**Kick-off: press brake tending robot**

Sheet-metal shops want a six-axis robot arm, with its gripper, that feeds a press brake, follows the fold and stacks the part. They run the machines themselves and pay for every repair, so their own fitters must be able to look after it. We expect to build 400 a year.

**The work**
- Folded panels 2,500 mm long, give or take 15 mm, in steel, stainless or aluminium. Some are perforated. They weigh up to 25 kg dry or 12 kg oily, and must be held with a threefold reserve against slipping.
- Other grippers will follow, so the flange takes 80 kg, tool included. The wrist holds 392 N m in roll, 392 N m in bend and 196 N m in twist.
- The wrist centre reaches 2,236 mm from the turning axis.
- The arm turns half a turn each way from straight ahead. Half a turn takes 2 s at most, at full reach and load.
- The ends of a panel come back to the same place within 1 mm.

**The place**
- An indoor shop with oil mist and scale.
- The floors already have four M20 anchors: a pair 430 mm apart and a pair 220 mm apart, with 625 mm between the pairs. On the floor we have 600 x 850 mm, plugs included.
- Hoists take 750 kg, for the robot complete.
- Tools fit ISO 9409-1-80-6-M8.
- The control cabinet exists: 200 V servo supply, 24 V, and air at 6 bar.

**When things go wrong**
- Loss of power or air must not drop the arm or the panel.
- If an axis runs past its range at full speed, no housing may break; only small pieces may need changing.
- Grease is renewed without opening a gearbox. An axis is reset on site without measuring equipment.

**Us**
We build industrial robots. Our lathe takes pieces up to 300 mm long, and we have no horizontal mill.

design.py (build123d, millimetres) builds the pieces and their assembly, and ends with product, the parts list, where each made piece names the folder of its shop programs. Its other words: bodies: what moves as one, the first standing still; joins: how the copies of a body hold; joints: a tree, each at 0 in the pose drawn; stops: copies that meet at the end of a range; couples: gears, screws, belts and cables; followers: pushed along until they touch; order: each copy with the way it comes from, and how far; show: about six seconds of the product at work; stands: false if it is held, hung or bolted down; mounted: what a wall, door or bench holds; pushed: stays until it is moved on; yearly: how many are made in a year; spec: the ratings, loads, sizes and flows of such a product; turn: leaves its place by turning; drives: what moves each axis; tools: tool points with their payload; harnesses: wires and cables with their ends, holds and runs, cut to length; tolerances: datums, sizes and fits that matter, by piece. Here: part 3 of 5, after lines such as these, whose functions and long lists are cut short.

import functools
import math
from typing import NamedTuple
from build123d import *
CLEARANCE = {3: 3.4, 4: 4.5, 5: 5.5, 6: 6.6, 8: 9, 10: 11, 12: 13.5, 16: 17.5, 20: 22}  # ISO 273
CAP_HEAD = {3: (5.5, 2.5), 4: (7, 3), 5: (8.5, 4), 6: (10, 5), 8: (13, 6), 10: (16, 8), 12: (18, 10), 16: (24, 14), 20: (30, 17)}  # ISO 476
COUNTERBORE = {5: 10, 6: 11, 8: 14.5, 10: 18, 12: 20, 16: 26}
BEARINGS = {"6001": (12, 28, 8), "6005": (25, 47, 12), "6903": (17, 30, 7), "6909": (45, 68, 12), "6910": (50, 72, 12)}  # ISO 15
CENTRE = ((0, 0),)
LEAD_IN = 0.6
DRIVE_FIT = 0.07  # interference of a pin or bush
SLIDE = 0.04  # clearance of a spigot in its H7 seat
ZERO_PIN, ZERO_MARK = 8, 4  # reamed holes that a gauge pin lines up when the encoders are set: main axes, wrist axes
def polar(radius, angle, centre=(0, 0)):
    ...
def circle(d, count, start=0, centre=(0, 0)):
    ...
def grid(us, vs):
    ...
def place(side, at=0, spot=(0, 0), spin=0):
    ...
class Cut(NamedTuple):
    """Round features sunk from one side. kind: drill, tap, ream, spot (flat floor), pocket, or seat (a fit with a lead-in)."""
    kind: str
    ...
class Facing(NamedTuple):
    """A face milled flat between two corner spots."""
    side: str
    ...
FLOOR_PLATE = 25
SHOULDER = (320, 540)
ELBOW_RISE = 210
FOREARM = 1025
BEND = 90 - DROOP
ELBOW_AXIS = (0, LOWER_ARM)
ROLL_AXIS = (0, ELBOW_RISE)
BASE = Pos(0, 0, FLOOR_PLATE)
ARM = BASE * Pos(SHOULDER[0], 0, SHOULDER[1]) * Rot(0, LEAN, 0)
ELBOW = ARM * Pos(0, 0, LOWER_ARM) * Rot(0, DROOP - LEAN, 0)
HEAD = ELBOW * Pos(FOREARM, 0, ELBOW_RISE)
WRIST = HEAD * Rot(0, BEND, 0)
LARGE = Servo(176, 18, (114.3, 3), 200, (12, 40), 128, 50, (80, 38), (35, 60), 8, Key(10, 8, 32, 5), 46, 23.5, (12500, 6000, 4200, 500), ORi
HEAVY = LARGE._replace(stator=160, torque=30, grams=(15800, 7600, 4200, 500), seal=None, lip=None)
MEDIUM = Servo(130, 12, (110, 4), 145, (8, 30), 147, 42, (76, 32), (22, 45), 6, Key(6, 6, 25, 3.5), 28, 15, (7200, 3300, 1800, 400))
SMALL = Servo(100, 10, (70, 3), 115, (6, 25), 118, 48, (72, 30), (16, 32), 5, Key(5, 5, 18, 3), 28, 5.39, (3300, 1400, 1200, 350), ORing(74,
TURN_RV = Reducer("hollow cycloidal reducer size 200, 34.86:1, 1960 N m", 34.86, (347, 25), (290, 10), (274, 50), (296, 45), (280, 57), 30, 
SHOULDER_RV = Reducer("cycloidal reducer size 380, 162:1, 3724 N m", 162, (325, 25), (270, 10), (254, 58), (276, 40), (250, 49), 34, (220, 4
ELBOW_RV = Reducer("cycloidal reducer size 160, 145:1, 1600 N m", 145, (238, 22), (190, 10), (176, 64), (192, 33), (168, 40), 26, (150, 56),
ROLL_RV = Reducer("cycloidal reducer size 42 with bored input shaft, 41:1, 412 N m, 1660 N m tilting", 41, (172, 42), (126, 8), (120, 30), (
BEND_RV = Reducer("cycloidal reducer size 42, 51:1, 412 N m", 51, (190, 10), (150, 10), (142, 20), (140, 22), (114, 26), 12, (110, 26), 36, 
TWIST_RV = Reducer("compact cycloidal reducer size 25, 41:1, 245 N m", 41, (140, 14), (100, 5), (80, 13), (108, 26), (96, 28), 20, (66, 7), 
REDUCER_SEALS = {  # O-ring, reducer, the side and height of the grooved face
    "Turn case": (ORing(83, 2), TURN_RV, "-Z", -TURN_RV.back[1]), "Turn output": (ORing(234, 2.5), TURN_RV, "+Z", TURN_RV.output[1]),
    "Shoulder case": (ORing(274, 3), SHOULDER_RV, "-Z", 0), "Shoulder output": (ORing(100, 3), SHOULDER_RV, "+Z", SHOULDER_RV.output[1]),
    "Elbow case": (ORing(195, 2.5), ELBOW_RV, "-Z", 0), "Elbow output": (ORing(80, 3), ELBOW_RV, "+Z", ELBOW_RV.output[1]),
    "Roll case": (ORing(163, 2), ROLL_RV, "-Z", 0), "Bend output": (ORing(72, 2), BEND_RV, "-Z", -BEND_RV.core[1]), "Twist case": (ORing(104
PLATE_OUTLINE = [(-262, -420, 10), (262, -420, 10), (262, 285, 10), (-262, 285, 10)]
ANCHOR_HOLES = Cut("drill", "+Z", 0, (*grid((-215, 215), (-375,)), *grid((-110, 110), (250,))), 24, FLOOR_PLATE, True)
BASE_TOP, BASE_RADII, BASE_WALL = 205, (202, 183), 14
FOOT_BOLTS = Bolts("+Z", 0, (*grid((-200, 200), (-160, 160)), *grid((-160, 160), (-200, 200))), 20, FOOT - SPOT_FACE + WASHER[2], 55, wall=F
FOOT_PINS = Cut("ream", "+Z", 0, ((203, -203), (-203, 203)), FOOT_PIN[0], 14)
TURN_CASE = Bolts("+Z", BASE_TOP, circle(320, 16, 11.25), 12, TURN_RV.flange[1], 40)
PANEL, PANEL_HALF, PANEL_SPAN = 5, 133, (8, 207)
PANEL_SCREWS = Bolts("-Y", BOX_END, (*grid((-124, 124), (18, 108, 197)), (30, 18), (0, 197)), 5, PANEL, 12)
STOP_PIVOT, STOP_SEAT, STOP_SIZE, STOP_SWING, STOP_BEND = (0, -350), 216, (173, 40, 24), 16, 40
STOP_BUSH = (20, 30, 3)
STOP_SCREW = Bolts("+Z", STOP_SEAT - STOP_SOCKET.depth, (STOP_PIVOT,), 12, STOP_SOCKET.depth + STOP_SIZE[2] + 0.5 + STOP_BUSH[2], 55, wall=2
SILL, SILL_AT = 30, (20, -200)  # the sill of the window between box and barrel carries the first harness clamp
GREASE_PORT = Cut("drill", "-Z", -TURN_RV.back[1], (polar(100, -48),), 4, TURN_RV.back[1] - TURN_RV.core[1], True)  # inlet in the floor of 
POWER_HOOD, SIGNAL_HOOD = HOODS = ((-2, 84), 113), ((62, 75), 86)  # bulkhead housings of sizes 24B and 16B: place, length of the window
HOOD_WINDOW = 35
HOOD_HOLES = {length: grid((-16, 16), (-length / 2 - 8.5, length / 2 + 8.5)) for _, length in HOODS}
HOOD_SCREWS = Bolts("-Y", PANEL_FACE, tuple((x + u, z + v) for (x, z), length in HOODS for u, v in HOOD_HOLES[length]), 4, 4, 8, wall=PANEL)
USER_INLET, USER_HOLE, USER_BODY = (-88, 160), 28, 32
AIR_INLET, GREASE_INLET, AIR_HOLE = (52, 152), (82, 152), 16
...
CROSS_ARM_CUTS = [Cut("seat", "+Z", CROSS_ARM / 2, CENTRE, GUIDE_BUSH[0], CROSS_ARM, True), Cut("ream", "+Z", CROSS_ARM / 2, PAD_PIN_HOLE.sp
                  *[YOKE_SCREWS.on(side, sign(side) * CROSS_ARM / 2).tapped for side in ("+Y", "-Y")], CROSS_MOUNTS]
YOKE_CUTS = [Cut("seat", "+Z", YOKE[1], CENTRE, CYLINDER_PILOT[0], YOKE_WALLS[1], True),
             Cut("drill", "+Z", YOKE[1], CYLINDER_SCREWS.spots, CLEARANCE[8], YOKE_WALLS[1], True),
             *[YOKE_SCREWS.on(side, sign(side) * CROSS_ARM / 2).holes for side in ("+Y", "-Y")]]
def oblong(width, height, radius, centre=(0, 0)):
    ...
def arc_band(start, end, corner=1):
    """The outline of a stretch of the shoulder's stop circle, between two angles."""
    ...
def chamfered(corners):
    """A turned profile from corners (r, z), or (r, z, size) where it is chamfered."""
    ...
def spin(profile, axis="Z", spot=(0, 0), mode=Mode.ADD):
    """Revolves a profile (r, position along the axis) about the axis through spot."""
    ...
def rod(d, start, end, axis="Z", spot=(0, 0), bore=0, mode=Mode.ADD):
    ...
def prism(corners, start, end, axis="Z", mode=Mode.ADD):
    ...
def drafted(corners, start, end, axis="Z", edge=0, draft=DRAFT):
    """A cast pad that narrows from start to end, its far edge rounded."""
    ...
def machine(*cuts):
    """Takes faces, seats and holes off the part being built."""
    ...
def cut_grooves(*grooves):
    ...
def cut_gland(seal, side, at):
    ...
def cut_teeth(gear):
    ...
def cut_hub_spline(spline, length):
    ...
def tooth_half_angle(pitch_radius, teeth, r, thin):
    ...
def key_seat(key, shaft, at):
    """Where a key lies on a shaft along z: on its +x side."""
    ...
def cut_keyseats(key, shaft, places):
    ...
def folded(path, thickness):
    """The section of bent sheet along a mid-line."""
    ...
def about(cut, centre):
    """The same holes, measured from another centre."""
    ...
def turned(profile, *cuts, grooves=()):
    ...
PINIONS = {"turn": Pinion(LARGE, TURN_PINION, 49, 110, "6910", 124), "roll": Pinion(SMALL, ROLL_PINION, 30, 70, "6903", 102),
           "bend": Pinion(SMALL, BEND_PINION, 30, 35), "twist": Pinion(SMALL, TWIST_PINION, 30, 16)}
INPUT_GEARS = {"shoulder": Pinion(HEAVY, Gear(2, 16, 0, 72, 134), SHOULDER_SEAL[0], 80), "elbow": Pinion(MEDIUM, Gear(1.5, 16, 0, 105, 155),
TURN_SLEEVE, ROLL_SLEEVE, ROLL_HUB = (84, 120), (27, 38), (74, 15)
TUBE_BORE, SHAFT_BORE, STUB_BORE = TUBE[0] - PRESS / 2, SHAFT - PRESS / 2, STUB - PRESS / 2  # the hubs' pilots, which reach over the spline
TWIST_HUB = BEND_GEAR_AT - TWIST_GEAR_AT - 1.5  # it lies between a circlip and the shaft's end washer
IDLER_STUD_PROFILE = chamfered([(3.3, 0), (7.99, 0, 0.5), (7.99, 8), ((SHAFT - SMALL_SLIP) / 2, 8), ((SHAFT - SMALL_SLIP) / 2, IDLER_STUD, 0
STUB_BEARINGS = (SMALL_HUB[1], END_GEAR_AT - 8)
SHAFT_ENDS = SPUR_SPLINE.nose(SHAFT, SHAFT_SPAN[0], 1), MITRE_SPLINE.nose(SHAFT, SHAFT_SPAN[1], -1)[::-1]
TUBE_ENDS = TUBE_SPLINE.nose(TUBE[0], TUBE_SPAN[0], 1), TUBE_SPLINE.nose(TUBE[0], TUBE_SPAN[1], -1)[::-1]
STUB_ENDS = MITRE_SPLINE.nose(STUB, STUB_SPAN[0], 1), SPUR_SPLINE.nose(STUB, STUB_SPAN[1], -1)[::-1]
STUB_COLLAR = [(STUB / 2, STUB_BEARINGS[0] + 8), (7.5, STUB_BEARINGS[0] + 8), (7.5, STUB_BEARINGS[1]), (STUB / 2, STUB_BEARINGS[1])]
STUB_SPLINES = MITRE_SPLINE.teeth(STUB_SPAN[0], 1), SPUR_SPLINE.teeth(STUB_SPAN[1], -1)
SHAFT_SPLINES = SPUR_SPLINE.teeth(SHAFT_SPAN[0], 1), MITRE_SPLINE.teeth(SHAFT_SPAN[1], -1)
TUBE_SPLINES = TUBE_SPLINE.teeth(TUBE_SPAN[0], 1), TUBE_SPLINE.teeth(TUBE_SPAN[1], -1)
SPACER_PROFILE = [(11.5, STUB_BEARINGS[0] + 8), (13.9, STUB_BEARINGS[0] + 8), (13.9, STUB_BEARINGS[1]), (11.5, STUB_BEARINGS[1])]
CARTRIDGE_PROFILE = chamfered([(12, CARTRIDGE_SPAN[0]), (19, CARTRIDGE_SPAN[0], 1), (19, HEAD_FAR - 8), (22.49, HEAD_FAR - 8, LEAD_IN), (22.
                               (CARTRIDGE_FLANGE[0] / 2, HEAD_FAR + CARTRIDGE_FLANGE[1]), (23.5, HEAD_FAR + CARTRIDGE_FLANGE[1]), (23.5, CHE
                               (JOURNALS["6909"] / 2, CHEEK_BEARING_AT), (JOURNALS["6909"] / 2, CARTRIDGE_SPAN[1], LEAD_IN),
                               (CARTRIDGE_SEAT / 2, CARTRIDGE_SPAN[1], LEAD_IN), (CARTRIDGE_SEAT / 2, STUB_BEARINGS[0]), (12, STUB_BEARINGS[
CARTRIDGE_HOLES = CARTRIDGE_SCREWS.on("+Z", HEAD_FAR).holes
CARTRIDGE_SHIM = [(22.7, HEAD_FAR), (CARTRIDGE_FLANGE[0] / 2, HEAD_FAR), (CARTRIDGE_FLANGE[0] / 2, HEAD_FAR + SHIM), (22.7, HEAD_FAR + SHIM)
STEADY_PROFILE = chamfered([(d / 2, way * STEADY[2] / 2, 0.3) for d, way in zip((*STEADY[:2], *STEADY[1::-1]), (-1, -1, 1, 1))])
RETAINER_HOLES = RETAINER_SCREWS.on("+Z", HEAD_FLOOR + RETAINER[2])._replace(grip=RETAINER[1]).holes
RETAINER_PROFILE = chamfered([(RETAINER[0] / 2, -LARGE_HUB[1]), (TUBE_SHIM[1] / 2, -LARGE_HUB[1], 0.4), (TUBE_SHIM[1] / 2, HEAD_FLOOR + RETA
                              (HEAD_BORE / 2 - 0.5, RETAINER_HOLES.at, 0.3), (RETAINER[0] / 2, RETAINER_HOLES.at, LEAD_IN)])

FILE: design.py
def mitre_point(gear, height, share=1):
    """(r, z) on the back cone at a height over the pitch cone; the apex is the origin, and share scales toward it."""
    return share * (gear.radius + height / math.sqrt(2)), share * (gear.radius - height / math.sqrt(2))


def mitre_toe(gear):
    return 1 - MITRE_FACE / (gear.radius * math.sqrt(2))


def mitre_profile(gear, hub, bore, spline, shaft_end_at, seats=()):
    """seats: the diameter and floor of each step in the front of the bore, from the innermost."""
    under, pilot = -1.6 * gear.module, shaft_end_at + spline.length
    front, back = mitre_point(gear, under, mitre_toe(gear)), mitre_point(gear, under)
    inside = [(bore / 2, hub[1], 0.4), (bore / 2, pilot), (spline.minor / 2, pilot, 0.3)]
    for d, floor in seats:
        inside += [(inside[-1][0], floor), (d / 2, floor)]
    mouth = [(inside[-1][0], HUB_RIM, 0.4), (hub[0] / 2, HUB_RIM, 0.3), (hub[0] / 2, front[1])] if seats else [(inside[-1][0], front[1], 0.2)]
    return chamfered([front, mitre_point(gear, gear.module, mitre_toe(gear)), mitre_point(gear, gear.module), back, (hub[0] / 2, back[1]), (hub[0] / 2, hub[1], 0.3), *inside, *mouth])


def mitre_flank(gear):
    """Root, start, middle and top of one flank of the gap that is centred on +x, at the heel."""
    radius, teeth = gear.radius * math.sqrt(2), gear.teeth * math.sqrt(2)
    root, top = radius - 1.2 * gear.module, radius + 1.3 * gear.module
    low = max(radius * math.cos(math.radians(20)), radius - 1.1 * gear.module)
    points = []
    for r in (root, low, (low + top) / 2, top):
        along, across = polar(r, 180 / teeth - tooth_half_angle(radius, teeth, max(r, low), gear.thin))
        x, z = mitre_point(gear, along - radius)
        points.append(Vector(x, across, z))
    return points


def mitre_gear(gear, profile, spline, *grooves):
    sections = []
    for share in (mitre_toe(gear) - 0.05, 1.05):
        left = [p * share for p in mitre_flank(gear)]
        right = [Vector(p.X, -p.Y, p.Z) for p in left]
        with BuildLine() as gap:
            ThreePointArc(*left[1:])
            Line(left[3], right[3])
            ThreePointArc(*right[:0:-1])
            Polyline(right[1], right[0], left[0], left[1])
        sections.append(Face(gap.wire()))
    with BuildPart() as part:
        spin(profile)
        cut_grooves(*grooves)
        cut_hub_spline(spline, max(z for _, z in profile))
        space = loft(sections, ruled=True, mode=Mode.PRIVATE)
        with PolarLocations(0, gear.teeth):
            add(space, mode=Mode.SUBTRACT)
    return part.part


LARGE_MITRE_PROFILE = mitre_profile(LARGE_MITRE, LARGE_HUB, TUBE_BORE, TUBE_SPLINE, -TUBE_SPAN[1], (HUB_RECESS, (SMALL_SEAT, SMALL_HUB[1] + 8)))
SMALL_MITRE_PROFILE = mitre_profile(SMALL_MITRE, SMALL_HUB, SHAFT_BORE, MITRE_SPLINE, STUB_SPAN[0])
MITRE_FRONT = SMALL_MITRE_PROFILE[0][1]
SNAP_FACES = *[(STEADY_AT + way * (STEADY[2] / 2 + STEADY_FLOAT), way) for way in (-1, 1)], (-SMALL_HUB[1] - 8, -1)  # beside the steady bush, and behind the front 6001
SHAFT_GROOVES = SHAFT_CLIP.beside(-MITRE_FRONT, 1), SHAFT_CLIP.beside(SHAFT_SPAN[0] + TWIST_HUB, 1), *[SNAP_RING.beside(*face) for face in SNAP_FACES]
TUBE_GROOVES = HUB_CLIP.beside(-HUB_RECESS[1], 1), TUBE_CLIP.beside(-LARGE_HUB[1] - BEARINGS["6005"][2], -1)  # gear and front bearing lie between these two rings
STUB_GROOVE = SHAFT_CLIP.beside(MITRE_FRONT, -1)
CARTRIDGE_GROOVE = BORE_CLIP.beside(END_GEAR_AT, 1)  # its ring takes the mitre gear's thrust


def make_large_mitre_gear():
    return mitre_gear(LARGE_MITRE, LARGE_MITRE_PROFILE, TUBE_SPLINE, BORE_CLIP.beside(SMALL_HUB[1], -1))


def make_small_mitre_gear():
    return mitre_gear(SMALL_MITRE, SMALL_MITRE_PROFILE, MITRE_SPLINE)


def make_drive_tube():
    with BuildPart() as part:
        spin(chamfered([(TUBE[1] / 2, TUBE_SPAN[0], TUBE_MOUTH), *TUBE_ENDS[0], *TUBE_ENDS[1], (TUBE[1] / 2, TUBE_SPAN[1], TUBE_MOUTH)]))
        cut_grooves(*TUBE_GROOVES)
        for spline in TUBE_SPLINES:
            cut_teeth(spline)
    return part.part


def make_drive_shaft():
    with BuildPart() as part:
        spin([(0, SHAFT_SPAN[0]), *SHAFT_ENDS[0], *SHAFT_ENDS[1], (0, SHAFT_SPAN[1])])
        cut_grooves(*SHAFT_GROOVES)
        for spline in SHAFT_SPLINES:
            cut_teeth(spline)
        machine(SHAFT_SCREW.tapped)
    return part.part


def make_stub_shaft():
    with BuildPart() as part:
        spin([(0, STUB_SPAN[0]), *STUB_ENDS[0], *STUB_COLLAR, *STUB_ENDS[1], (0, STUB_SPAN[1])])
        cut_grooves(STUB_GROOVE)
        for spline in STUB_SPLINES:
            cut_teeth(spline)
        machine(STUB_SCREW.tapped)
    return part.part


def make_steady_bush():
    with BuildPart() as part:
        spin(STEADY_PROFILE)
        cut_grooves(*STEADY_GLANDS)
    return part.part


def make_bearing_retainer():
    return turned(RETAINER_PROFILE, RETAINER_HOLES)


def make_bearing_cartridge():
    return turned(CARTRIDGE_PROFILE, CARTRIDGE_HOLES, grooves=[CARTRIDGE_GROOVE])


def make_cartridge_shim():
    return turned(CARTRIDGE_SHIM, CARTRIDGE_HOLES)


def make_bearing_spacer():
    return turned(SPACER_PROFILE)


def make_idler_stud():
    return turned(IDLER_STUD_PROFILE)


# ---------------------------------------------------------------- other turned pieces
CABLE_TUBE_PROFILE = chamfered([(CABLE_TUBE[0] / 2, CABLE_TUBE_HOLES.at, 3), (CABLE_TUBE[2] / 2, CABLE_TUBE_HOLES.at, 0.5), (CABLE_TUBE[2] / 2, 0), (CABLE_TUBE[1] / 2, 0),
                                (CABLE_TUBE[1] / 2, CABLE_TUBE_SPAN[1] - CABLE_TUBE_SPAN[0], 1), (CABLE_TUBE[0] / 2, CABLE_TUBE_SPAN[1] - CABLE_TUBE_SPAN[0], 2)])
STOP_BUSH_PROFILE = chamfered([(6.5, 0), (STOP_BUSH[0] / 2 - 0.04, 0, 0.5), (STOP_BUSH[0] / 2 - 0.04, STOP_SCREW.grip - STOP_BUSH[2]), (STOP_BUSH[1] / 2, STOP_SCREW.grip - STOP_BUSH[2]),
                               (STOP_BUSH[1] / 2, STOP_SCREW.grip, 0.5), (6.5, STOP_SCREW.grip)])
STRIKER_PROFILE = chamfered([(0, -STRIKER_HEAD[1]), (STRIKER_HEAD[0] / 2, -STRIKER_HEAD[1], 1), (STRIKER_HEAD[0] / 2, -STRIKER_FLANGE[1], 2.5), (STRIKER_FLANGE[0] / 2 - SLIDE / 2, -STRIKER_FLANGE[1], 0.5),
                             (STRIKER_FLANGE[0] / 2 - SLIDE / 2, STRIKER_SEAT.depth, LEAD_IN), (0, STRIKER_SEAT.depth)])
STRIKER_CUTS = [about(cut, STRIKER_AT) for cut in (STRIKER_SCREWS.on("-Z", STRIKER_SEAT.depth).sinks, STRIKER_SCREWS.on("-Z", STRIKER_SEAT.depth).holes)]
ELBOW_STRIKER_PROFILE = chamfered([
    (COUNTERBORE[10] / 2, -ELBOW_STRIKER_HEAD[1]), (ELBOW_STRIKER_HEAD[0] / 2, -ELBOW_STRIKER_HEAD[1], 1), (ELBOW_STRIKER_HEAD[0] / 2, -ELBOW_STRIKER_FLANGE[1], 1.5), (ELBOW_STRIKER_FLANGE[0] / 2, -ELBOW_STRIKER_FLANGE[1], 0.5),
    (ELBOW_STRIKER_FLANGE[0] / 2, 0), ((ELBOW_STRIKER_SPIGOT[0] - SLIDE) / 2, 0), ((ELBOW_STRIKER_SPIGOT[0] - SLIDE) / 2, ELBOW_STRIKER_SPIGOT[1], 1), (CLEARANCE[10] / 2, ELBOW_STRIKER_SPIGOT[1]),
    (CLEARANCE[10] / 2, ELBOW_STRIKER_SCREW.sink - ELBOW_STRIKER_HEAD[1]), (COUNTERBORE[10] / 2, ELBOW_STRIKER_SCREW.sink - ELBOW_STRIKER_HEAD[1])])
LINER_END = CABLE_TUBE_SPAN[0] + CABLE_TUBE_HOLES.at - CABLE_TUBE_SPAN[1] - 4  # it stands out of the steel at both ends
TUBE_LINER_PROFILE = chamfered([(TUBE_LINER[0] / 2, LINER_END, 2.5), ((CABLE_TUBE[0] + DRIVE_FIT) / 2, LINER_END, 1), ((CABLE_TUBE[0] + DRIVE_FIT) / 2, 0), (TUBE_LINER[1] / 2, 0),
                                (TUBE_LINER[1] / 2, TUBE_LINER[2], 1), (TUBE_LINER[0] / 2, TUBE_LINER[2], 4)])
GUIDE_POST_PROFILE = chamfered([(3.3, -RUB), (GUIDE_SPIGOT / 2, -RUB, 0.3), (GUIDE_SPIGOT / 2, 0), (GUIDE_POST[0] / 2, 0), (GUIDE_POST[0] / 2, GUIDE_POST[1]),
                                (GUIDE_SPIGOT / 2, GUIDE_POST[1]), (GUIDE_SPIGOT / 2, GUIDE_POST[1] + LINER_SHEET, 0.3), (3.3, GUIDE_POST[1] + LINER_SHEET)])
BEND_COVER_PROFILE = chamfered([(BEND_RV.nose[0] / 2 + 0.1, 0, LEAD_IN), (CHEEK_RADIUS, 0, 0.5), (CHEEK_RADIUS, 13), (CHEEK_RADIUS - 3, 16), (68, 24), (58, 24, 1), (58, 12.5), (BEND_RV.nose[0] / 2 + 0.1, 12.5)])
BEND_COVER_SCREWS = BEND_CASE.on("+Z", 0)._replace(grip=BEND_CASE.grip - BEND_RV.flange[1])
FLANGE_PROFILE = chamfered([(FLANGE_PILOT[0] / 2, 0, LEAD_IN), (49.99, 0, 0.5), (49.99, FLANGE_THICK, LEAD_IN), (25, FLANGE_THICK, LEAD_IN), (25, FLANGE_THICK - 6),
                            (FLANGE_PILOT[0] / 2, FLANGE_THICK - 6)])  # ISO 9409-1: spigot 100 h6, bore 50 H7
PAD_PROFILE = chamfered([(ROD_THREAD / 2, 0), (PAD[0] / 2, 0, 0.5), (PAD[0] / 2, PAD[1], 1.5), (PAD_HUB[0] / 2, PAD[1]), (PAD_HUB[0] / 2, PAD_HUB[1], 0.5), (ROD_THREAD / 2, PAD_HUB[1])])
GUIDE_BUSH_PROFILE = chamfered([(ROD / 2 + 0.15, BUSH_END), ((GUIDE_BUSH[0] + DRIVE_FIT) / 2, BUSH_END, 0.5), ((GUIDE_BUSH[0] + DRIVE_FIT) / 2, CROSS_ARM / 2), (GUIDE_BUSH[1] / 2, CROSS_ARM / 2),
                                (GUIDE_BUSH[1] / 2, CROSS_ARM / 2 + GUIDE_BUSH[2], 1), (ROD / 2 + 0.15, CROSS_ARM / 2 + GUIDE_BUSH[2], 1)])


def make_cable_tube():
    return turned(CABLE_TUBE_PROFILE, CABLE_TUBE_HOLES)


def make_stop_bush():
    return turned(STOP_BUSH_PROFILE)


def make_striker():
    return turned(STRIKER_PROFILE, *STRIKER_CUTS)


def make_elbow_striker():
    return turned(ELBOW_STRIKER_PROFILE)


def make_tube_liner():
    return turned(TUBE_LINER_PROFILE)


def make_guide_post():
    return turned(GUIDE_POST_PROFILE)


def make_bend_cover():
    return turned(BEND_COVER_PROFILE, BEND_COVER_SCREWS.sinks, BEND_COVER_SCREWS.holes)


def make_tool_flange():
    return turned(FLANGE_PROFILE, *FLANGE_CUTS, FLANGE_ZERO)


def make_pad():
    return turned(PAD_PROFILE, PAD_PIN_HOLE, PAD_SCREWS.holes)


def make_guide_bush():
    return turned(GUIDE_BUSH_PROFILE, grooves=[BUSH_GROOVE])


# ---------------------------------------------------------------- milled and sawn pieces
def plate(corners, start, end, *cuts, axis="Z"):
    with BuildPart() as part:
        prism(corners, start, end, axis)
        machine(*cuts)
    return part.part


def through(spots, d, thickness):
    return Cut("drill", "+Z", thickness, tuple(spots), d, thickness, True)


SWING_STOP = oblong(STOP_SIZE[1], STOP_SIZE[0] + STOP_SIZE[1] / 2, 19, (0, STOP_SIZE[0] / 2 - STOP_SIZE[1] / 4))
SWING_STOP[2:] = [(x, y, 4) for x, y, _ in SWING_STOP[2:]]
SWING_STOP_EYE = Cut("ream", "+Z", STOP_SIZE[2], CENTRE, STOP_BUSH[0], STOP_SIZE[2], True)
SIDE_COVER_ROOM = oblong(LAST_SHAFT + 2 * SIDE_COVER_POCKET[0], 2 * SIDE_COVER_POCKET[0], SIDE_COVER_POCKET[0] - 1, (LAST_SHAFT / 2, 0))
SIDE_COVER_CUTS, SIDE_COVER_EDGE = [SIDE_COVER_SCREWS.sinks, SIDE_COVER_SCREWS.holes, WRIST_PLUG, COVER_MOUNTS], 2
YOKE_SECTION = [(s * y, *rest) for s, order in ((1, 1), (-1, -1)) for y, *rest in
                [(CROSS_ARM / 2, YOKE[1] - YOKE_WALLS[1]), (CROSS_ARM / 2, YOKE[0], 1), (CROSS_ARM / 2 + YOKE_WALLS[0], YOKE[0], 1), (CROSS_ARM / 2 + YOKE_WALLS[0], YOKE[1], 3)][::order]]
CLAMP_SPOTS = grid((-CLAMP_PITCH / 2, CLAMP_PITCH / 2), (0,))
SADDLE_HOLES = Cut("drill", "+Y", 0, CLAMP_SPOTS, CLEARANCE[6], CLAMP_HEIGHT, True)
CAP_HOLES = Cut("drill", "+Y", CLAMP_WALL, CLAMP_SPOTS, CLEARANCE[6], CLAMP_WALL, True)
TWIST_POINTER_CUTS = [TWIST_POINTER_SCREWS.sinks, TWIST_POINTER_SCREWS.holes,
                      Cut("ream", "-Y", NEAR_CHEEK[0] - TWIST_POINTER[2], ((TWIST_ZERO, 0), *TWIST_POINTER_DOWELS.spots), ZERO_MARK, TWIST_POINTER[2], True)]


def make_floor_plate():
    return plate(PLATE_OUTLINE, -FLOOR_PLATE, 0, ANCHOR_HOLES, FOOT_BOLTS.tapped, FOOT_PINS)


def make_swing_stop():
    return plate(SWING_STOP, 0, STOP_SIZE[2], SWING_STOP_EYE)


def make_motor_plate():
    return plate(MOTOR_PLATE, MOTOR_FACE, GEARBOX_REAR, *MOTOR_PLATE_CUTS, axis="X")


def make_twist_pointer():
    length, width, thick = TWIST_POINTER
    corners = [(x, z) for x, z, _ in oblong(length, width, 0, (TWIST_ZERO + 5 - length / 2, 0))]
    return plate(corners, NEAR_CHEEK[0] - thick, NEAR_CHEEK[0], *TWIST_POINTER_CUTS, axis="Y")


def make_side_cover():
    with BuildPart() as part:
        prism(SIDE_COVER, FAR_CHEEK[1], FAR_CHEEK[1] + SIDE_COVER_HEIGHT, "Y")
        chamfer(part.faces().sort_by(Axis.Y)[-1].edges(), SIDE_COVER_EDGE)
        prism(SIDE_COVER_ROOM, FAR_CHEEK[1], FAR_CHEEK[1] + SIDE_COVER_POCKET[1], "Y", Mode.SUBTRACT)
        machine(*SIDE_COVER_CUTS)
    return part.part


def make_adapter_plate():
    return plate([(x, y) for x, y, _ in oblong(BEAM[0], ADAPTER_SPAN[1] - ADAPTER_SPAN[0], 0, (0, sum(ADAPTER_SPAN) / 2))], *ADAPTER_FACES, *ADAPTER_CUTS)


def make_beam():
    with BuildPart() as part:
        with BuildSketch(Plane.XZ), Locations((0, ADAPTER_FACES[0] - BEAM[1] / 2)):
            RectangleRounded(*BEAM, 1)
            RectangleRounded(BEAM[0] - 2 * BEAM_WALLS[0], BEAM[1] - 2 * BEAM_WALLS[1], 2, mode=Mode.SUBTRACT)
        extrude(amount=BEAM_HALF, both=True)
        machine(*BEAM_CUTS)
    return part.part

def make_cross_arm():
    with BuildPart() as part:
        with BuildSketch(Plane.YZ.offset(CROSS_SPAN[0] - PUSH_X)):
            Rectangle(CROSS_ARM, CROSS_ARM)
            Rectangle(CROSS_ARM - 2 * CROSS_WALL, CROSS_ARM - 2 * CROSS_WALL, mode=Mode.SUBTRACT)
        extrude(amount=CROSS_SPAN[1] - CROSS_SPAN[0])
        machine(*CROSS_ARM_CUTS)
    return part.part


def make_cylinder_yoke():
    return plate(YOKE_SECTION, -YOKE[2] / 2, YOKE[2] / 2, *YOKE_CUTS, axis="X")


def make_clamp_saddle():
    with BuildPart() as part:
        with BuildSketch():
            RectangleRounded(CLAMP_WIDTH, CLAMP_HEIGHT, 1, align=(Align.CENTER, Align.MAX))
            Circle(WRAP / 2, mode=Mode.SUBTRACT)
        extrude(amount=CLAMP_LENGTH / 2, both=True)
        machine(SADDLE_HOLES)
    return part.part


def make_clamp_cap():
    with BuildPart() as part:
        with BuildSketch():
            Circle(WRAP / 2 + CLAMP_WALL - 0.5)
            RectangleRounded(CLAMP_WIDTH, 2 * CLAMP_WALL, 1)
            Circle(WRAP / 2, mode=Mode.SUBTRACT)
            Rectangle(2 * CLAMP_WIDTH, WRAP, align=(Align.CENTER, Align.MAX), mode=Mode.SUBTRACT)
        extrude(amount=CLAMP_LENGTH / 2, both=True)
        machine(CAP_HOLES)
    return part.part


# ---------------------------------------------------------------- sheet pieces
PANEL_TAPS = [b.tapped._replace(side="+Z", at=PANEL) for b in (HOOD_SCREWS, HATCH_SCREWS)]
STANDOFF_SPOTS = tuple((x + u, z + v) for (x, z), holes in ((BOARD_AT, BOARD_HOLES), (BATTERY_AT, BATTERY_SCREWS.spots)) for u, v in holes)
STANDOFF_HOLES = about(through(STANDOFF_SPOTS, 4.2, HATCH_SHEET), HATCH)
CHEEK_HOLES = through(CHEEK_SCREWS[0].spots + BEAM_SCREWS[0].spots, CLEARANCE[6], CHEEK_SHEET)
STOP_BLOCK_CUTS = [about(cut, SHOULDER) for cut in (through(STOP_BLOCK_SCREWS.spots, CLEARANCE[12], STOP_BLOCK[1]), STOP_BLOCK_SCREWS.on("+Z", 0).sinks,
                                                    through(STOP_DOWELS.spots, STOP_DOWEL[0], STOP_BLOCK[1])._replace(kind="ream"))]
SEGMENT_HOLES = through([spot for spot in ROLL_OUT.spots if spot[1] > 0], CLEARANCE[ROLL_OUT.size], FLANGE_SEGMENT[1])
ROLL_POINTER_FITS = [through(spots, d, ROLL_POINTER[2])._replace(kind="ream") for spots, d in (([(ROLL_ZERO, 0)], ZERO_MARK), (ROLL_POINTER_DOWELS.spots[:1], ROLL_POINTER_DOWELS.d))]
ROLL_POINTER_SLOT = (ROLL_POINTER_DOWELS.d + 0.6, ROLL_POINTER_DOWELS.d + SLIDE / 2, 1.4, ROLL_POINTER_DOWELS.spots[1])  # the second dowel holds it sideways only


def make_connector_plate():
    with BuildPart() as part:
        with BuildSketch():
            with Locations((0, sum(PANEL_SPAN) / 2)):
                RectangleRounded(2 * PANEL_HALF, PANEL_SPAN[1] - PANEL_SPAN[0], 4)
            for spot, length in HOODS:
                with Locations(spot):
                    RectangleRounded(HOOD_WINDOW, length, 2, mode=Mode.SUBTRACT)
            with Locations(HATCH):
                RectangleRounded(*HATCH_WINDOW, mode=Mode.SUBTRACT)
        extrude(amount=PANEL)
        machine(through(PANEL_SCREWS.spots, CLEARANCE[5], PANEL), through([USER_INLET], USER_HOLE + 0.4, PANEL), through([AIR_INLET, GREASE_INLET], AIR_HOLE + 0.4, PANEL), *PANEL_TAPS)
    return part.part


def make_stop_block():
    band, (start, end), (width, depth) = arc_band(*STOP_BLOCK_SPAN), STOP_BLOCK_SPAN, STOP_NOTCH
    first, last = ([(*polar(deep, angle + way * 90, polar(STOP_CIRCLE + way * side * width / 2, angle)), radius) for side, deep, radius in ((-1, 0, 1), (-1, depth, 2), (1, depth, 2), (1, 0, 1))]
                   for angle, way in ((start, 1), (end, -1)))
    return plate([band[0], *first, *band[1:4], *last, *band[4:]], 0, STOP_BLOCK[1], *STOP_BLOCK_CUTS)


def make_roll_pointer():
    length, width, thick = ROLL_POINTER
    with BuildPart() as part:
        prism(oblong(length, width, 3, (ROLL_ZERO + 5 - length / 2, 0)), 0, thick)
        prism(oblong(*ROLL_POINTER_SLOT), 0, thick, mode=Mode.SUBTRACT)
        machine(through(ROLL_POINTER_SCREWS.spots, CLEARANCE[4], thick), *ROLL_POINTER_FITS)
    return part.part


def make_flange_segment():
    inner, thick, gap = FLANGE_SEGMENT
    with BuildPart() as part:
        with BuildSketch():
            Circle(FOREARM_FLANGE[0])
            Circle(inner, mode=Mode.SUBTRACT)
            split(bisect_by=Plane.ZX.offset(gap / 2))
        extrude(amount=thick)
        machine(SEGMENT_HOLES)
    return part.part


def make_stop_pad():
    return plate(oblong(*STOP_PAD[:2], 2), 0, STOP_PAD[2])


def make_hatch():
    return plate(oblong(*HATCH_SIZE, 3), 0, HATCH_SHEET, about(through(HATCH_SCREWS.spots, CLEARANCE[4], HATCH_SHEET), HATCH), STANDOFF_HOLES)


def make_dog():
    return plate(oblong(*DOG_SIZE[:2], 2), 0, DOG_SIZE[2], through(grid((0,), (-DOG_PITCH / 2, DOG_PITCH / 2)), CLEARANCE[6], DOG_SIZE[2]))


def make_lower_rub_plate():
    return plate(LOWER_RUB, 0, RUB, through(LOWER_RUB_SCREWS.spots, 6, RUB), through(GUIDE_SCREWS.spots, GUIDE_SPIGOT + 0.6, RUB))


def make_upper_rub_plate():
    return plate(UPPER_RUB, 0, RUB, about(through(UPPER_RUB_SCREWS.spots, 6, RUB), ELBOW_AXIS), through(grid((-69, 69), (-60, -72)), 5, RUB))


def make_guide():
    return plate(GUIDE_OUTLINE, 0, GUIDE_SHEET, through(GUIDE_SCREWS.spots, CLEARANCE[6], GUIDE_SHEET))


def make_guide_liner():
    return plate(GUIDE_OUTLINE, 0, LINER_SHEET, through(GUIDE_SCREWS.spots, GUIDE_SPIGOT + 0.6, LINER_SHEET))


def make_cheek_plate():
    corners = oblong(ADAPTER_SPAN[1] - ADAPTER_SPAN[0], CHEEK_DEPTH, 2, (sum(ADAPTER_SPAN) / 2, ADAPTER_FACES[1] - CHEEK_DEPTH / 2))
    return plate(corners, 0, CHEEK_SHEET, CHEEK_HOLES)


def make_pad_backing():
    with BuildPart() as part:
        rod(PAD[0], -PAD_BACKING, 0)
        machine(PAD_SCREWS.tapped, Cut("drill", "+Z", 0, PAD_PIN_HOLE.spots, CLEARANCE[PAD_PIN[0]], PAD_BACKING, True))
    return part.part


def make_pad_rubber():
    with BuildPart() as part:
        rod(PAD[0], 0, PAD_RUBBER)
    return part.part


def make_harness_rail():
    return plate(folded(RAIL_PATH, SHEET), *RAIL_SPAN, RAIL_SCREWS.holes._replace(spots=RAIL_SCREWS.spots + ARM_CLAMP_SCREWS.spots))


def make_deck_bracket():
    return plate(folded(DECK_BRACKET_PATH, BRACKET_SHEET), *DECK_BRACKET_SPAN, DECK_BRACKET_SCREWS.holes, DECK_CLAMP_SCREWS.holes, axis="X")


def make_riser_bracket():
    return plate(folded(RISER_BRACKET_PATH, BRACKET_SHEET), *DECK_BRACKET_SPAN, DECK_BRACKET_SCREWS.holes, RISER_CLAMP_SCREWS.holes, axis="X")


def make_elbow_bracket():
    start, end = (Vector(*p, sum(ELBOW_BRACKET_SPAN) / 2) for p in ELBOW_BRACKET_PATH[1:3])
    with BuildPart() as part:
        prism(folded(ELBOW_BRACKET_PATH, BRACKET_SHEET), *ELBOW_BRACKET_SPAN)
        with BuildSketch(Plane((start + end) / 2, x_dir=end - start, z_dir=(end - start).cross(Vector(0, 0, 1)))):
            RectangleRounded(*ELBOW_WINDOW)
        extrude(amount=BRACKET_SHEET, both=True, mode=Mode.SUBTRACT)
        machine(ELBOW_BRACKET_SCREWS.holes, ELBOW_CLAMP_SCREWS.holes)
    return part.part


def make_battery_board():
    with BuildPart() as part:
        Box(*BOARD_SIZE, align=(Align.CENTER, Align.CENTER, Align.MIN))
        machine(through(BOARD_HOLES, 3.2, BOARD_SIZE[2]))
    return part.part


# ---------------------------------------------------------------- bought units
GAP, COLLAR, HOLD_FLANGE, END_WALL = 0.05, 6, 8, 9
BEND_OUTLET = Cut("tap", "+Z", BEND_RV.output[1], CENTRE, PORT, END_WALL, True)
ROLL_OUTLET = Cut("tap", "-Y", -ROLL_RV.output[0] / 2, ((0, ROLL_RV.output[1] - ROLL_RV.head / 2),), PORT, PORT_THREAD)  # in the rim of the output, drilled on to the room behind the roll seal
TWIST_OUTLET = Cut("tap", "+Z", TWIST_RV.output[1] + FLANGE_PILOT[1], CENTRE, PORT, END_WALL + FLANGE_PILOT[1], True)  # inside the tool flange's bore


def hexagon(flats, start, end, mode=Mode.ADD):
    prism(circle(flats / math.cos(math.radians(30)), 6), start, end, mode=mode)


@functools.cache
def make_screw(size, length):
    head, key = CAP_HEAD[size]
    with BuildPart() as part:
        spin(chamfered([(0, -length), (size / 2, -length, 0.4), (size / 2, 0), (head / 2, 0), (head / 2, size, size / 10), (0, size)]))
        hexagon(key, 0.45 * size, size, Mode.SUBTRACT)
    return part.part


@functools.cache
def make_ring(bore, outside, width):
    """A washer, shim, seal, cap, bush, stand-off or dowel."""
    with BuildPart() as part:
        rod(outside, 0, width, bore=bore)
    return part.part


def make_o_ring(seal):
    with BuildPart() as part:
        Torus((seal.bore + seal.cord) / 2, seal.cord / 2)
    return part.part


@functools.cache
def make_clip(clip):
    with BuildPart() as part:
        rod(max(clip.groove, clip.edge), 0, clip.thickness, bore=min(clip.groove, clip.edge))
        prism([(0, 0), polar(clip.seat, 170), polar(clip.seat, 190)], 0, clip.thickness, mode=Mode.SUBTRACT)
    return part.part


def raceway(name, play, edge):
    """The inner ring's outside, with the deep groove by which the balls keep the two rings together."""
    bore, outside, width = BEARINGS[name]
    r = round(bore + 0.32 * (outside - bore), 1) / 2 + play
    half = [(r, edge), (r, width / 3 + play), (r - 0.4, width / 3 + play)]
    return [*half, *[(x, width - z) for x, z in half[::-1]]]


@functools.cache
def make_inner_ring(name):
    bore, _, width = BEARINGS[name]
    return turned([(bore / 2, 0), *raceway(name, 0, 0), (bore / 2, width)])


@functools.cache
def make_outer_ring(name):  # with its balls and seals as one
    bore, outside, width = BEARINGS[name]
    lip = (outside - 0.3 * (outside - bore)) / 2
    return turned([(lip, 0.3), (lip, 0), (outside / 2, 0), (outside / 2, width), (lip, width), (lip, width - 0.3), *raceway(name, 0.02, 0.3)[::-1]])


@functools.cache
def make_key(key):
    with BuildPart() as part:
        with BuildSketch():
            SlotOverall(key.length, key.width)
        extrude(amount=key.height)
    return part.part


def motor_section(m, less=0):
    """The square frame, its corners relieved for the flange screws."""
    half, corner = m.side / 2 - 3 - less, (m.bolt_circle / 2 - CAP_HEAD[m.bolt[0]][0] / 2 - 1.5 - less) * math.sqrt(2)
    quarter = [(half, corner - half), (corner - half, half)]
    return [(*polar(math.hypot(x, y), math.degrees(math.atan2(y, x)) + turn), 4) for turn in (0, 90, 180, 270) for x, y in quarter]


def make_motor_frame(m):
    with BuildPart() as part:
        prism(oblong(m.side, m.side, m.side / 10), -m.flange, 0)
        rod(m.pilot[0] - SLIDE / 2, 0, m.pilot[1])
        prism(motor_section(m), -m.stator, -m.flange)
        with BuildSketch(Plane.XY.offset(-m.flange)), PolarLocations(m.side / 2 - 3, 4), GridLocations(1, m.side / 7, 1, 3):
            Rectangle(5, m.side / 16)
        extrude(amount=m.flange - 0.7 * m.stator)  # cooling ribs
        for hand in (1, -1) if m in (LARGE, HEAVY) else ():  # lifting blocks, a screw in each
            prism(oblong(20, 0.4 * m.side, 4, (hand * (m.side / 2 - 4), 0)), -0.75 * m.stator, -m.flange)
            rod(8, -0.75 * m.stator - 5, -0.75 * m.stator, spot=(hand * (m.side / 2 + 1.5), 0))
        rod(m.socket + 4, m.side / 2 - 8, m.power_mouth[1], "Y", (0, m.power_mouth[2]))
        rod(0.8 * m.side, 10 - m.stator, -m.flange - 2, mode=Mode.SUBTRACT)
        rod(m.shaft[0] + GAP, -m.stator, m.pilot[1], mode=Mode.SUBTRACT)
        machine(m.bolts("-Z", 0, (0, 0)).holes)
        if m.seal:
            cut_gland(m.seal, "+Z", 0)
            rod(m.lip[1], m.pilot[1] - m.lip[2], m.pilot[1], mode=Mode.SUBTRACT)
    return part.part


def make_motor_stator(m):
    low, high = 12 - m.stator, -m.flange - 4
    return turned([(0.26 * m.side, low), (0.37 * m.side, low), (0.37 * m.side, low + 12), (0.4 * m.side, low + 12), (0.4 * m.side, high - 12), (0.37 * m.side, high - 12),
                   (0.37 * m.side, high), (0.26 * m.side, high)])


def make_motor_rotor(m):
    with BuildPart() as part:
        spin(chamfered([(0, -m.stator - m.brake + GAP), (m.shaft[0] / 2, -m.stator - m.brake + GAP), (m.shaft[0] / 2, m.shaft[1], 1), (0, m.shaft[1])]))
        rod(0.5 * m.side, 10 - m.stator + GAP, -m.flange - 2 - GAP)
        cut_keyseats(m.key, m.shaft[0], [m.key_at])
        machine(m.end_hole)
    return part.part


def make_motor_brake(m):
    with BuildPart() as part:
        prism(motor_section(m, 1), -m.stator - m.brake, -m.stator)
        chamfer(part.faces().sort_by(Axis.Z)[0].edges(), 2)
        for spot in circle(0.78 * m.bolt_circle, 4, 45):  # heads of the tie bolts
            rod(0.06 * m.side, -m.stator - m.brake - 0.03 * m.side, -m.stator, spot=spot)
        rod(m.shaft[0] + 1, -m.stator - m.brake, -m.stator, mode=Mode.SUBTRACT)
    return part.part


def make_motor_encoder(m):
    top, (d, height) = -m.stator - m.brake, m.encoder
    with BuildPart() as part:
        spin([(0, top), (d / 2 + 4, top), (d / 2 + 4, top - 4), (d / 2, top - 4), (d / 2 - 1, top - height, 4), (0, top - height)])
        rod(18, d / 2 - 6, m.encoder_mouth[1], "Y", (0, m.encoder_mouth[2]))
    return part.part


POINTER_SEAT = [cut._replace(side="+Y", at=cut.at - ELBOW_RISE, spots=tuple((0, x - GEARBOX_FRONT) for x, _ in cut.spots)) for cut in (ROLL_POINTER_SCREWS.tapped, ROLL_POINTER_DOWELS)]
REDUCER_HOLES = {  # those of the case, and those of the output
    TURN_RV: ([TURN_CASE.on("+Z", 0).holes, CABLE_TUBE_SCREWS.on("-Z", -TURN_RV.back[1]).tapped, GREASE_PORT], [TURN_OUT.on("+Z", TURN_RV.output[1]).tapped]),
    SHOULDER_RV: ([about(SHOULDER_CASE.on("+Z", 0).holes, SHOULDER)], [SHOULDER_OUT.on("+Z", SHOULDER_RV.output[1]).tapped]),
    ELBOW_RV: ([ELBOW_CASE.on("+Z", 0).holes], [about(ELBOW_OUT.on("+Z", ELBOW_RV.output[1]).tapped, ELBOW_AXIS)]),
    ROLL_RV: ([about(ROLL_CASE.on("-Z", 0).tapped, ROLL_AXIS), *POINTER_SEAT],
              [ROLL_OUT.on("+Z", ROLL_RV.output[1])._replace(wall=ROLL_RV.head).tapped, ROLL_DOWEL_HOLE, ROLL_OUTLET.passage(-ROLL_OUTLET.at), ROLL_OUTLET]),
    BEND_RV: ([through(BEND_CASE.spots, CLEARANCE[6], BEND_RV.flange[1])], [BEND_OUT.on("+Z", -BEND_RV.core[1]).sinks, BEND_OUT.on("+Z", -BEND_RV.core[1]).holes, BEND_OUTLET]),
    TWIST_RV: ([TWIST_CASE.on("+Z", 0).holes], [TWIST_OUT.on("+Z", TWIST_RV.output[1]).tapped, Cut("ream", "+Z", TWIST_RV.output[1], ((FLANGE_PIN, 0),), 8, 10), TWIST_OUTLET])}


def cut_glands(rv, part):
    for name, (seal, owner, side, at) in REDUCER_SEALS.items():
        if owner is rv and name.endswith(part):
            cut_gland(seal, side, at)


def make_reducer_case(rv):
    with BuildPart() as part:
        for d, height in (rv.flange, rv.nose):
            spin(chamfered([(0, 0), (d / 2, 0), (d / 2, height, 1), (0, height)]))
        for d, depth in (rv.spigot, rv.back):
            spin(chamfered([(0, 0), ((d - SLIDE) / 2, 0), ((d - SLIDE) / 2, -depth, 1), (0, -depth)]))
        if rv is ROLL_RV:  # ribs round the case, and a pad for the pointer
            with BuildSketch(Plane.XY.offset(8)), PolarLocations(rv.flange[0] / 2, 12, 15):
                RectangleRounded(8, 26, 3)
            extrude(amount=rv.flange[1] - 14, mode=Mode.SUBTRACT)
            prism(oblong(ROLL_POINTER[1] + 2, 10, 1, (0, POINTER_SEAT[0].at - 5)), 12, rv.flange[1])
        rod(rv.core[0] + GAP, -rv.core[1] - GAP, rv.output[1], mode=Mode.SUBTRACT)
        rod(rv.core[0] + HOLD_FLANGE + GAP, -rv.core[1] - GAP, COLLAR - rv.core[1] + GAP, mode=Mode.SUBTRACT)
        rod(rv.output[0] + GAP, rv.output[1] - rv.head - GAP, rv.output[1], mode=Mode.SUBTRACT)
        rod(CABLE_TUBE[1] + SLIDE if rv is TURN_RV else rv.bore, -rv.back[1], 0, mode=Mode.SUBTRACT)
        machine(*REDUCER_HOLES[rv][0])
        cut_glands(rv, "case")
    return part.part


def make_reducer_output(rv):
    d, face = rv.output
    with BuildPart() as part:
        rod(rv.core[0], -rv.core[1], face - rv.head)
        rod(rv.core[0] + HOLD_FLANGE, -rv.core[1], COLLAR - rv.core[1])  # the hold flange, behind the rear main bearing
        spin(chamfered([(0, face - rv.head), ((d - SLIDE) / 2, face - rv.head), ((d - SLIDE) / 2, face, 1), (0, face)]))
        if rv in (ROLL_RV, TWIST_RV):
            pilot, play = (ROLL_PILOT, SLIDE / 2) if rv is ROLL_RV else (FLANGE_PILOT, FLANGE_PLAY)
            rod(pilot[0] - play, face, face + pilot[1])
        if rv in (TURN_RV, ROLL_RV):
            rod((TURN_SLEEVE if rv is TURN_RV else ROLL_SLEEVE)[1] + 2 * COLLAR + GAP, -COLLAR - GAP, GAP, mode=Mode.SUBTRACT)
        if rv in (BEND_RV, TWIST_RV):
            rod(rv.bore + COLLAR + GAP, face - END_WALL - COLLAR - GAP, face - END_WALL, mode=Mode.SUBTRACT)
        if rv is BEND_RV:
            rod(HEAD_BORE + 1, -rv.core[1] - 4, -rv.core[1])
        rod(rv.bore, -rv.core[1] - 4, face - END_WALL if rv in (BEND_RV, TWIST_RV) else face + 6, mode=Mode.SUBTRACT)
        machine(*REDUCER_HOLES[rv][1])
        cut_glands(rv, "output")
    return part.part


def make_input_gear(axis):
    p = INPUT_GEARS[axis]
    return turned(chamfered([(p.hub / 2, p.mouth, 1), (p.hub / 2, p.gear.start, 2), (p.gear.tip, p.gear.start), (p.gear.tip, p.gear.end, 1), *p.bore]),
                  Facing("+X", 0, (-p.motor.key.width / 2, p.mouth), (p.motor.key.width / 2, p.motor.keyway_end), p.motor.key.top(p.motor.shaft[0])))


def make_input_sleeve(size, seat, far, screws, hub=None):
    """The hollow input of a reducer whose case is seated at that height."""
    with BuildPart() as part:
        rod(size[1], seat + far, screws.at, bore=size[0])
        rod(size[1] + 2 * COLLAR, seat - COLLAR, seat, bore=size[0])
        if hub:
            rod(hub[0], screws.at, screws.at + hub[1], bore=size[0])
        machine(screws.tapped)
    return part.part


def make_input_shaft(rv, d, start, shoulder, end, spline, groove):
    nose = [(r, min(z, shoulder - 0.2)) for r, z in spline.nose(d, start, 1)]
    with BuildPart() as part:
        spin([(0, start), *nose, (d / 2, shoulder), (0, shoulder)])
        rod(rv.bore - GAP, shoulder, end - GAP)
        rod(rv.bore + COLLAR, end - COLLAR, end - GAP)
        if rv is BEND_RV:  # the grease's way to the outlet
            rod(8, start, end, mode=Mode.SUBTRACT)
        cut_grooves(groove)
        cut_teeth(spline.teeth(start, 1))
    return part.part


def make_grease_plug(size):
    with BuildPart() as part:
        rod(size, -size, 0)
        rod(size + 6, 0, 1.5)
        hexagon(size + 2, 1.5, 0.7 * size)
    return part.part


def make_socket_plug():
    with BuildPart() as part:
        rod(PORT, -PORT, 0)
        hexagon(PORT / 2, -4, 0, Mode.SUBTRACT)
    return part.part


def make_square_plug():
    with BuildPart() as part:
        rod(PORT, 1 - END_WALL, 0)
        prism(oblong(16, 16, 2), 0, 5)
    return part.part


def make_buffer():
    with BuildPart() as part:
        spin([(0, 0), (BUFFER[0] / 2, 0), (BUFFER[0] / 2, BUFFER[1], 5), (0, BUFFER[1])])
        rod(BUFFER_STUD.size, -BUFFER_STUD.length, 0)
    return part.part


def make_clamp_nut():
    with BuildPart() as part:
        hexagon(10, 0, 5.2)
        spin(chamfered([(0, 5.2), (4.7, 5.2), (4.7, 7, 0.7), (0, 7)]))
        rod(6, 0, 7, mode=Mode.SUBTRACT)
    return part.part


def make_clamp_rubber(bore):  # without the slit by which it goes round the harness
    half = [(bore / 2, WRAP_LENGTH / 2), (WRAP / 2 + 2, WRAP_LENGTH / 2, 1.5), (WRAP / 2 + 2, CLAMP_LENGTH / 2), (WRAP / 2 + WRAP_SQUEEZE, CLAMP_LENGTH / 2)]
    return turned([*half, *[(r, -z, *rest) for r, z, *rest in half[::-1]]])


def make_tie_mount():
    with BuildPart() as part:
        prism(oblong(*TIE_MOUNT[:2], 2), 0, TIE_MOUNT[2])
        prism(oblong(9, 3, 0.5, (0, 4.5)), -TIE_MOUNT[0], TIE_MOUNT[0], "X", Mode.SUBTRACT)
        rod(TIE_STUD[0], -TIE_STUD[1], 0)
    return part.part

def make_hood(length):  # the bulkhead housing and the hood of the controller's cable as one
    with BuildPart() as part:
        prism(oblong(43, length + 27, 4), 0, 4)
        prism(oblong(41, length + 7, 5), 4, 28)
        add(drafted(oblong(44, length + 8, 6), 28, 78, edge=6, draft=3))
        hexagon(30, 78, 88)
        for hand in (1, -1):  # a locking lever at each end: its cheeks, pivot, catch stud and grip
            pivot = hand * (length / 2 - 12)
            prism(oblong(20, 32, 6, (pivot + hand * 3, 26)), -23.5, 23.5, "X")
            for height in (16, 35):
                rod(6, -25, 25, "X", (pivot, height))
            rod(10, -11, 11, "X", (hand * (length / 2 + 6), 36))
        prism(oblong(HOOD_WINDOW, length, 2), 0, 24, mode=Mode.SUBTRACT)
        machine(through(HOOD_HOLES[length], CLEARANCE[4], 4))
    return part.part


def make_contact_insert(length):
    with BuildPart() as part:
        prism(oblong(HOOD_WINDOW, length, 2), 0, 24)
        prism(oblong(HOOD_WINDOW - 2, length - 16, 2), -14, 0)
    return part.part


def make_bulkhead(d, body, height):
    """A round socket or a union that goes through a wall."""
    with BuildPart() as part:
        rod(d, -26, 0)
        rod(d + 8, 0, 4)
        spin([(0, 4), (body / 2, 4), (body / 2, height, 2), (d / 4, height), (d / 4, height - 1), (0, height - 1)])
    return part.part


def make_angled_plug():
    d, height, spout = ANGLED_PLUG
    with BuildPart() as part:
        spin([(0, 14), (USER_BODY / 2, 14), (USER_BODY / 2, 5), (USER_BODY / 2 + 2, 5), (USER_BODY / 2 + 2, 17, 1), (d / 2, 17), (d / 2, height + 9, 6), (0, height + 9)])
        rod(14, 0, spout, "X", (0, height))
    return part.part


def make_panel_nut(d):
    with BuildPart() as part:
        hexagon(d + 6, 0, 5)
        rod(d, 0, 5, mode=Mode.SUBTRACT)
    return part.part


def make_battery():
    with BuildPart() as part:
        prism(oblong(BATTERY_SIZE[0] + 17, 14, 5), 0, BATTERY_SCREWS.grip)
        prism(oblong(*BATTERY_SIZE[:2], 4), 0, BATTERY_SIZE[2])
        machine(through(BATTERY_SCREWS.spots, CLEARANCE[3], BATTERY_SCREWS.grip))
    return part.part


def make_valve_box():
    screws = about(VALVE_SCREWS.on("+Z", 0), VALVE_AT)
    return plate(oblong(*VALVE_SIZE[:2], 4), 0, VALVE_SIZE[2], screws.sinks, screws.holes)


PISTON = (50, 30, YOKE[1] + 40)  # diameter, length, front of its travel
CYLINDER_CAP = 28
BARREL = (YOKE[1] + CYLINDER_CAP, YOKE[1] + CYLINDER[1] - CYLINDER_CAP)


def sensor_bar(hand=1, mode=Mode.ADD):
    for height, width in (SENSOR, SENSOR_FOOT):
        prism(oblong(height, width, 0.5, (hand * (SENSOR_SLOT[0] + height / 2), SENSOR_SLOT[1])), *BARREL, mode=mode)


def make_cylinder():
    side, length = CYLINDER
    with BuildPart() as part:
        prism(oblong(side - 6, side - 6, 6), YOKE[1], YOKE[1] + length)
        for spot in CYLINDER_SCREWS.spots:
            rod(17, YOKE[1], YOKE[1] + length, spot=spot)
        for start in (YOKE[1], BARREL[1]):
            prism(oblong(side, side, 7), start, start + CYLINDER_CAP)
        rod(PISTON[0] + 2, YOKE[1] + length, YOKE[1] + length + 4)
        for spot in CYLINDER_SCREWS.spots:  # the end cap's screws
            spin([(0, YOKE[1] + length), (6, YOKE[1] + length), (6, YOKE[1] + length + 5, 2), (0, YOKE[1] + length + 5)], spot=spot)
        for hand in (1, -1):
            sensor_bar(hand, Mode.SUBTRACT)
        rod(CYLINDER_PILOT[0] - 0.16, YOKE[1] - CYLINDER_PILOT[1], YOKE[1])
        rod(PISTON[0] + GAP, PISTON[2], PISTON[2] + PISTON[1] + STROKE, mode=Mode.SUBTRACT)
        rod(ROD + GAP, YOKE[1] - CYLINDER_PILOT[1], PISTON[2], mode=Mode.SUBTRACT)
        machine(CYLINDER_SCREWS.tapped)
    return part.part


def make_piston_sensor():
    with BuildPart() as part:
        sensor_bar()
    return part.part


def make_piston_rod():
    front = PISTON[2] + STROKE - PUSHED
    with BuildPart() as part:
        rod(ROD_THREAD, PAD_AT + 1, PAD_AT + PAD_HUB[1])
        rod(ROD, PAD_AT + PAD_HUB[1], front)
        rod(PISTON[0], front, front + PISTON[1])
    return part.part


# ---------------------------------------------------------------- where things stand
def meshed(gear, turned_by, mate, direction):
    """How far a mate is turned so that its teeth enter those of a gear; direction: from the gear to the mate."""
    return direction + 180 + 180 / mate.teeth - (turned_by - direction) * gear.teeth / mate.teeth


SHAFT_SPIN = 180 / SMALL_MITRE.teeth
ROLL_SPIN = MOTOR_ANGLES["roll"] - 180 / ROLL_GEAR.teeth  # a gap stands in line with one of the bend gear, by which the roll pinion slides in
IDLER_SPIN = meshed(END_GEAR, -BEND, IDLER, 0)
LAST_SPIN = meshed(IDLER, IDLER_SPIN, END_GEAR, 0)
MOTORS = {  # motor, seat, turn of its frame, turn of its rotor, the body that carries it, number among its size
    "turn": (LARGE, BASE * place("-Z", TURN_MOTOR_SEAT, TURN_MOTOR), 180, -meshed(CENTRE_GEAR, 0, TURN_PINION, TURN_MOTOR_ANGLE), "turret", 1),
    "shoulder": (HEAVY, BASE * place("-Y", SHOULDER_MOTOR_SEAT, SHOULDER), 180, 0, "turret", 1),
    "elbow": (MEDIUM, ELBOW * place("-Y", ELBOW_MOTOR_SEAT), -90, 0, "casing", 1),
    "roll": (SMALL, ELBOW * place("+X", MOTOR_FACE, WRIST_MOTORS["roll"]), -90, meshed(ROLL_GEAR, ROLL_SPIN, ROLL_PINION, MOTOR_ANGLES["roll"]), "casing", 1),
    "bend": (SMALL, ELBOW * place("+X", MOTOR_FACE, WRIST_MOTORS["bend"]), 0, meshed(BEND_GEAR, 0, BEND_PINION, MOTOR_ANGLES["bend"]), "casing", 2),
    "twist": (SMALL, ELBOW * place("+X", MOTOR_FACE, WRIST_MOTORS["twist"]), -90, meshed(TWIST_GEAR, SHAFT_SPIN, TWIST_PINION, MOTOR_ANGLES["twist"]), "casing", 3)}
MOTOR_SIZES = {HEAVY: "Heavy", LARGE: "Large", MEDIUM: "Medium", SMALL: "Small"}
FRAMES = {axis: m[1] * Rot(0, 0, m[2]) for axis, m in MOTORS.items()}
ROTORS = {axis: m[1] * Rot(0, 0, m[3]) for axis, m in MOTORS.items()}
REDUCERS = {  # reducer, seat, the body of its case, the body of its output
    "Turn": (TURN_RV, BASE * place("+Z", BASE_TOP), "base", "turret"),
    "Shoulder": (SHOULDER_RV, BASE * place("-Y", SHOULDER_SEAT, SHOULDER), "turret", "lower arm"),
    "Elbow": (ELBOW_RV, ELBOW * place("-Y", ELBOW_SEAT), "casing", "lower arm"),
    "Roll": (ROLL_RV, ELBOW * place("+X", GEARBOX_FRONT, ROLL_AXIS), "casing", "forearm"),
    "Bend": (BEND_RV, WRIST * place("-Y", NEAR_CHEEK[0]), "wrist", "forearm"),
    "Twist": (TWIST_RV, WRIST * place("+X", TWIST_SEAT), "wrist", "hand")}
CENTRE_GEAR_SEAT = BASE * place("+Z", CENTRE_GEAR_AT)
ROLL_GEAR_SEAT = ELBOW * place("+X", ROLL_GEAR_AT, ROLL_AXIS, ROLL_SPIN)
TUBE_AXIS, SHAFT_AXIS = HEAD * place("+X"), HEAD * place("+X", spin=SHAFT_SPIN)
BEND_INPUT, TWIST_INPUT = HEAD * place("-Y", spin=180 / LARGE_MITRE.teeth), WRIST * place("+X", spin=SHAFT_SPIN - LAST_SPIN)
CARTRIDGES = [HEAD * place("+Y"), WRIST * place("+Y", 0, (LAST_SHAFT, 0))]
STUBS = [CARTRIDGES[0], CARTRIDGES[1] * Rot(0, 0, LAST_SPIN)]
IDLER_AXIS = WRIST * place("+Y", IDLER_SCREW.at, IDLER_SCREW.spots[0])
FLANGE_SEAT = WRIST * place("+X", FLANGE_AT)
FLANGE_SEGMENTS = [HEAD * place("+X", FOREARM_ROOT + FOREARM_FLANGE[1], spin=turn) for turn in (-90, 90)]
BACKWARD = Rot(180, 0, 0)
SMALL_MITRES = [SHAFT_AXIS * BACKWARD, *STUBS, TWIST_INPUT * Pos(0, 0, LAST_SHAFT)]
SMALL_BEARINGS = [TUBE_AXIS * Pos(0, 0, -SMALL_HUB[1] - 8), TUBE_AXIS * Pos(0, 0, BEND_GEAR_AT - FOREARM), *[c * Pos(0, 0, z) for c in CARTRIDGES for z in STUB_BEARINGS], IDLER_AXIS * Pos(0, 0, 8)]
TUBE_BEARINGS = [TUBE_AXIS * Pos(0, 0, -LARGE_HUB[1] - 12), ROLL_GEAR_SEAT]
CHEEK_BEARING = CARTRIDGES[0] * Pos(0, 0, CHEEK_BEARING_AT)
LARGE_MITRES = [TUBE_AXIS * BACKWARD, BEND_INPUT]
HUB_CLIPS = [seat * place("-Z", HUB_RECESS[1]) for seat in LARGE_MITRES]
BORE_CLIPS = [*[c * Pos(0, 0, END_GEAR_AT) for c in CARTRIDGES], TUBE_AXIS * Pos(0, 0, -SMALL_HUB[1])]
STEADY_SEAT = TUBE_AXIS * Pos(0, 0, STEADY_AT)
MOTOR_KEY_SEATS = {axis: ROTORS[axis] * key_seat(m.key, m.shaft[0], m.key_at).location for axis, (m, *_) in MOTORS.items()}
MOTOR_GLANDS = {axis: FRAMES[axis] * Pos(0, 0, -m.seal.depth / 2) for axis, (m, *_) in MOTORS.items() if m.seal}
MOTOR_LIPS = {axis: FRAMES[axis] * Pos(0, 0, m.pilot[1] - m.lip[2]) for axis, (m, *_) in MOTORS.items() if m.lip}
PINION_BEARINGS = {axis: ROTORS[axis] * Pos(0, 0, p.bearing_at) for axis, p in PINIONS.items() if p.bearing}
SHAFT_CLIPS = [*[seat * place("-Z", MITRE_FRONT) for seat in SMALL_MITRES], SHAFT_AXIS * place("-Z", SHAFT_SPAN[0] + TWIST_HUB + SHAFT_CLIP.thickness)]
GEAR_WASHERS = [SHAFT_AXIS * place("-Z", SHAFT_SPAN[0]), *[stub * place("+Z", END_GEAR_AT + END_GEAR.end) for stub in STUBS]]
DECK_SIDES = [BASE, BASE * Rot(0, 0, 180)]
CLAMPS = [BASE * place("+X", 0, (HARNESS_Y, DECK_CLAMP), 90), *[ARM * place("+Z", z, (0, HARNESS_Y), 180) for z in ARM_CLAMPS],
          ELBOW * place("+Z", ELBOW_CLAMP[1], (ELBOW_CLAMP[0], ELBOW_LEG - BRACKET_SHEET / 2 - CLAMP_HEIGHT), 180),
          DECK_SIDES[1] * place("+Z", RISER_CLAMP, (0, HARNESS_Y), 180), BASE * place("+Y", SILL_AT[1], (SILL_AT[0], SILL + CLAMP_HEIGHT), 180)]  # the last two hold the trunk
CLAMP_NUTS = [frame * place("+Y", joint.at, spot) for frame, joint in zip((*DECK_SIDES, ELBOW), (DECK_CLAMP_SCREWS, RISER_CLAMP_SCREWS, ELBOW_CLAMP_SCREWS)) for spot in joint.spots]
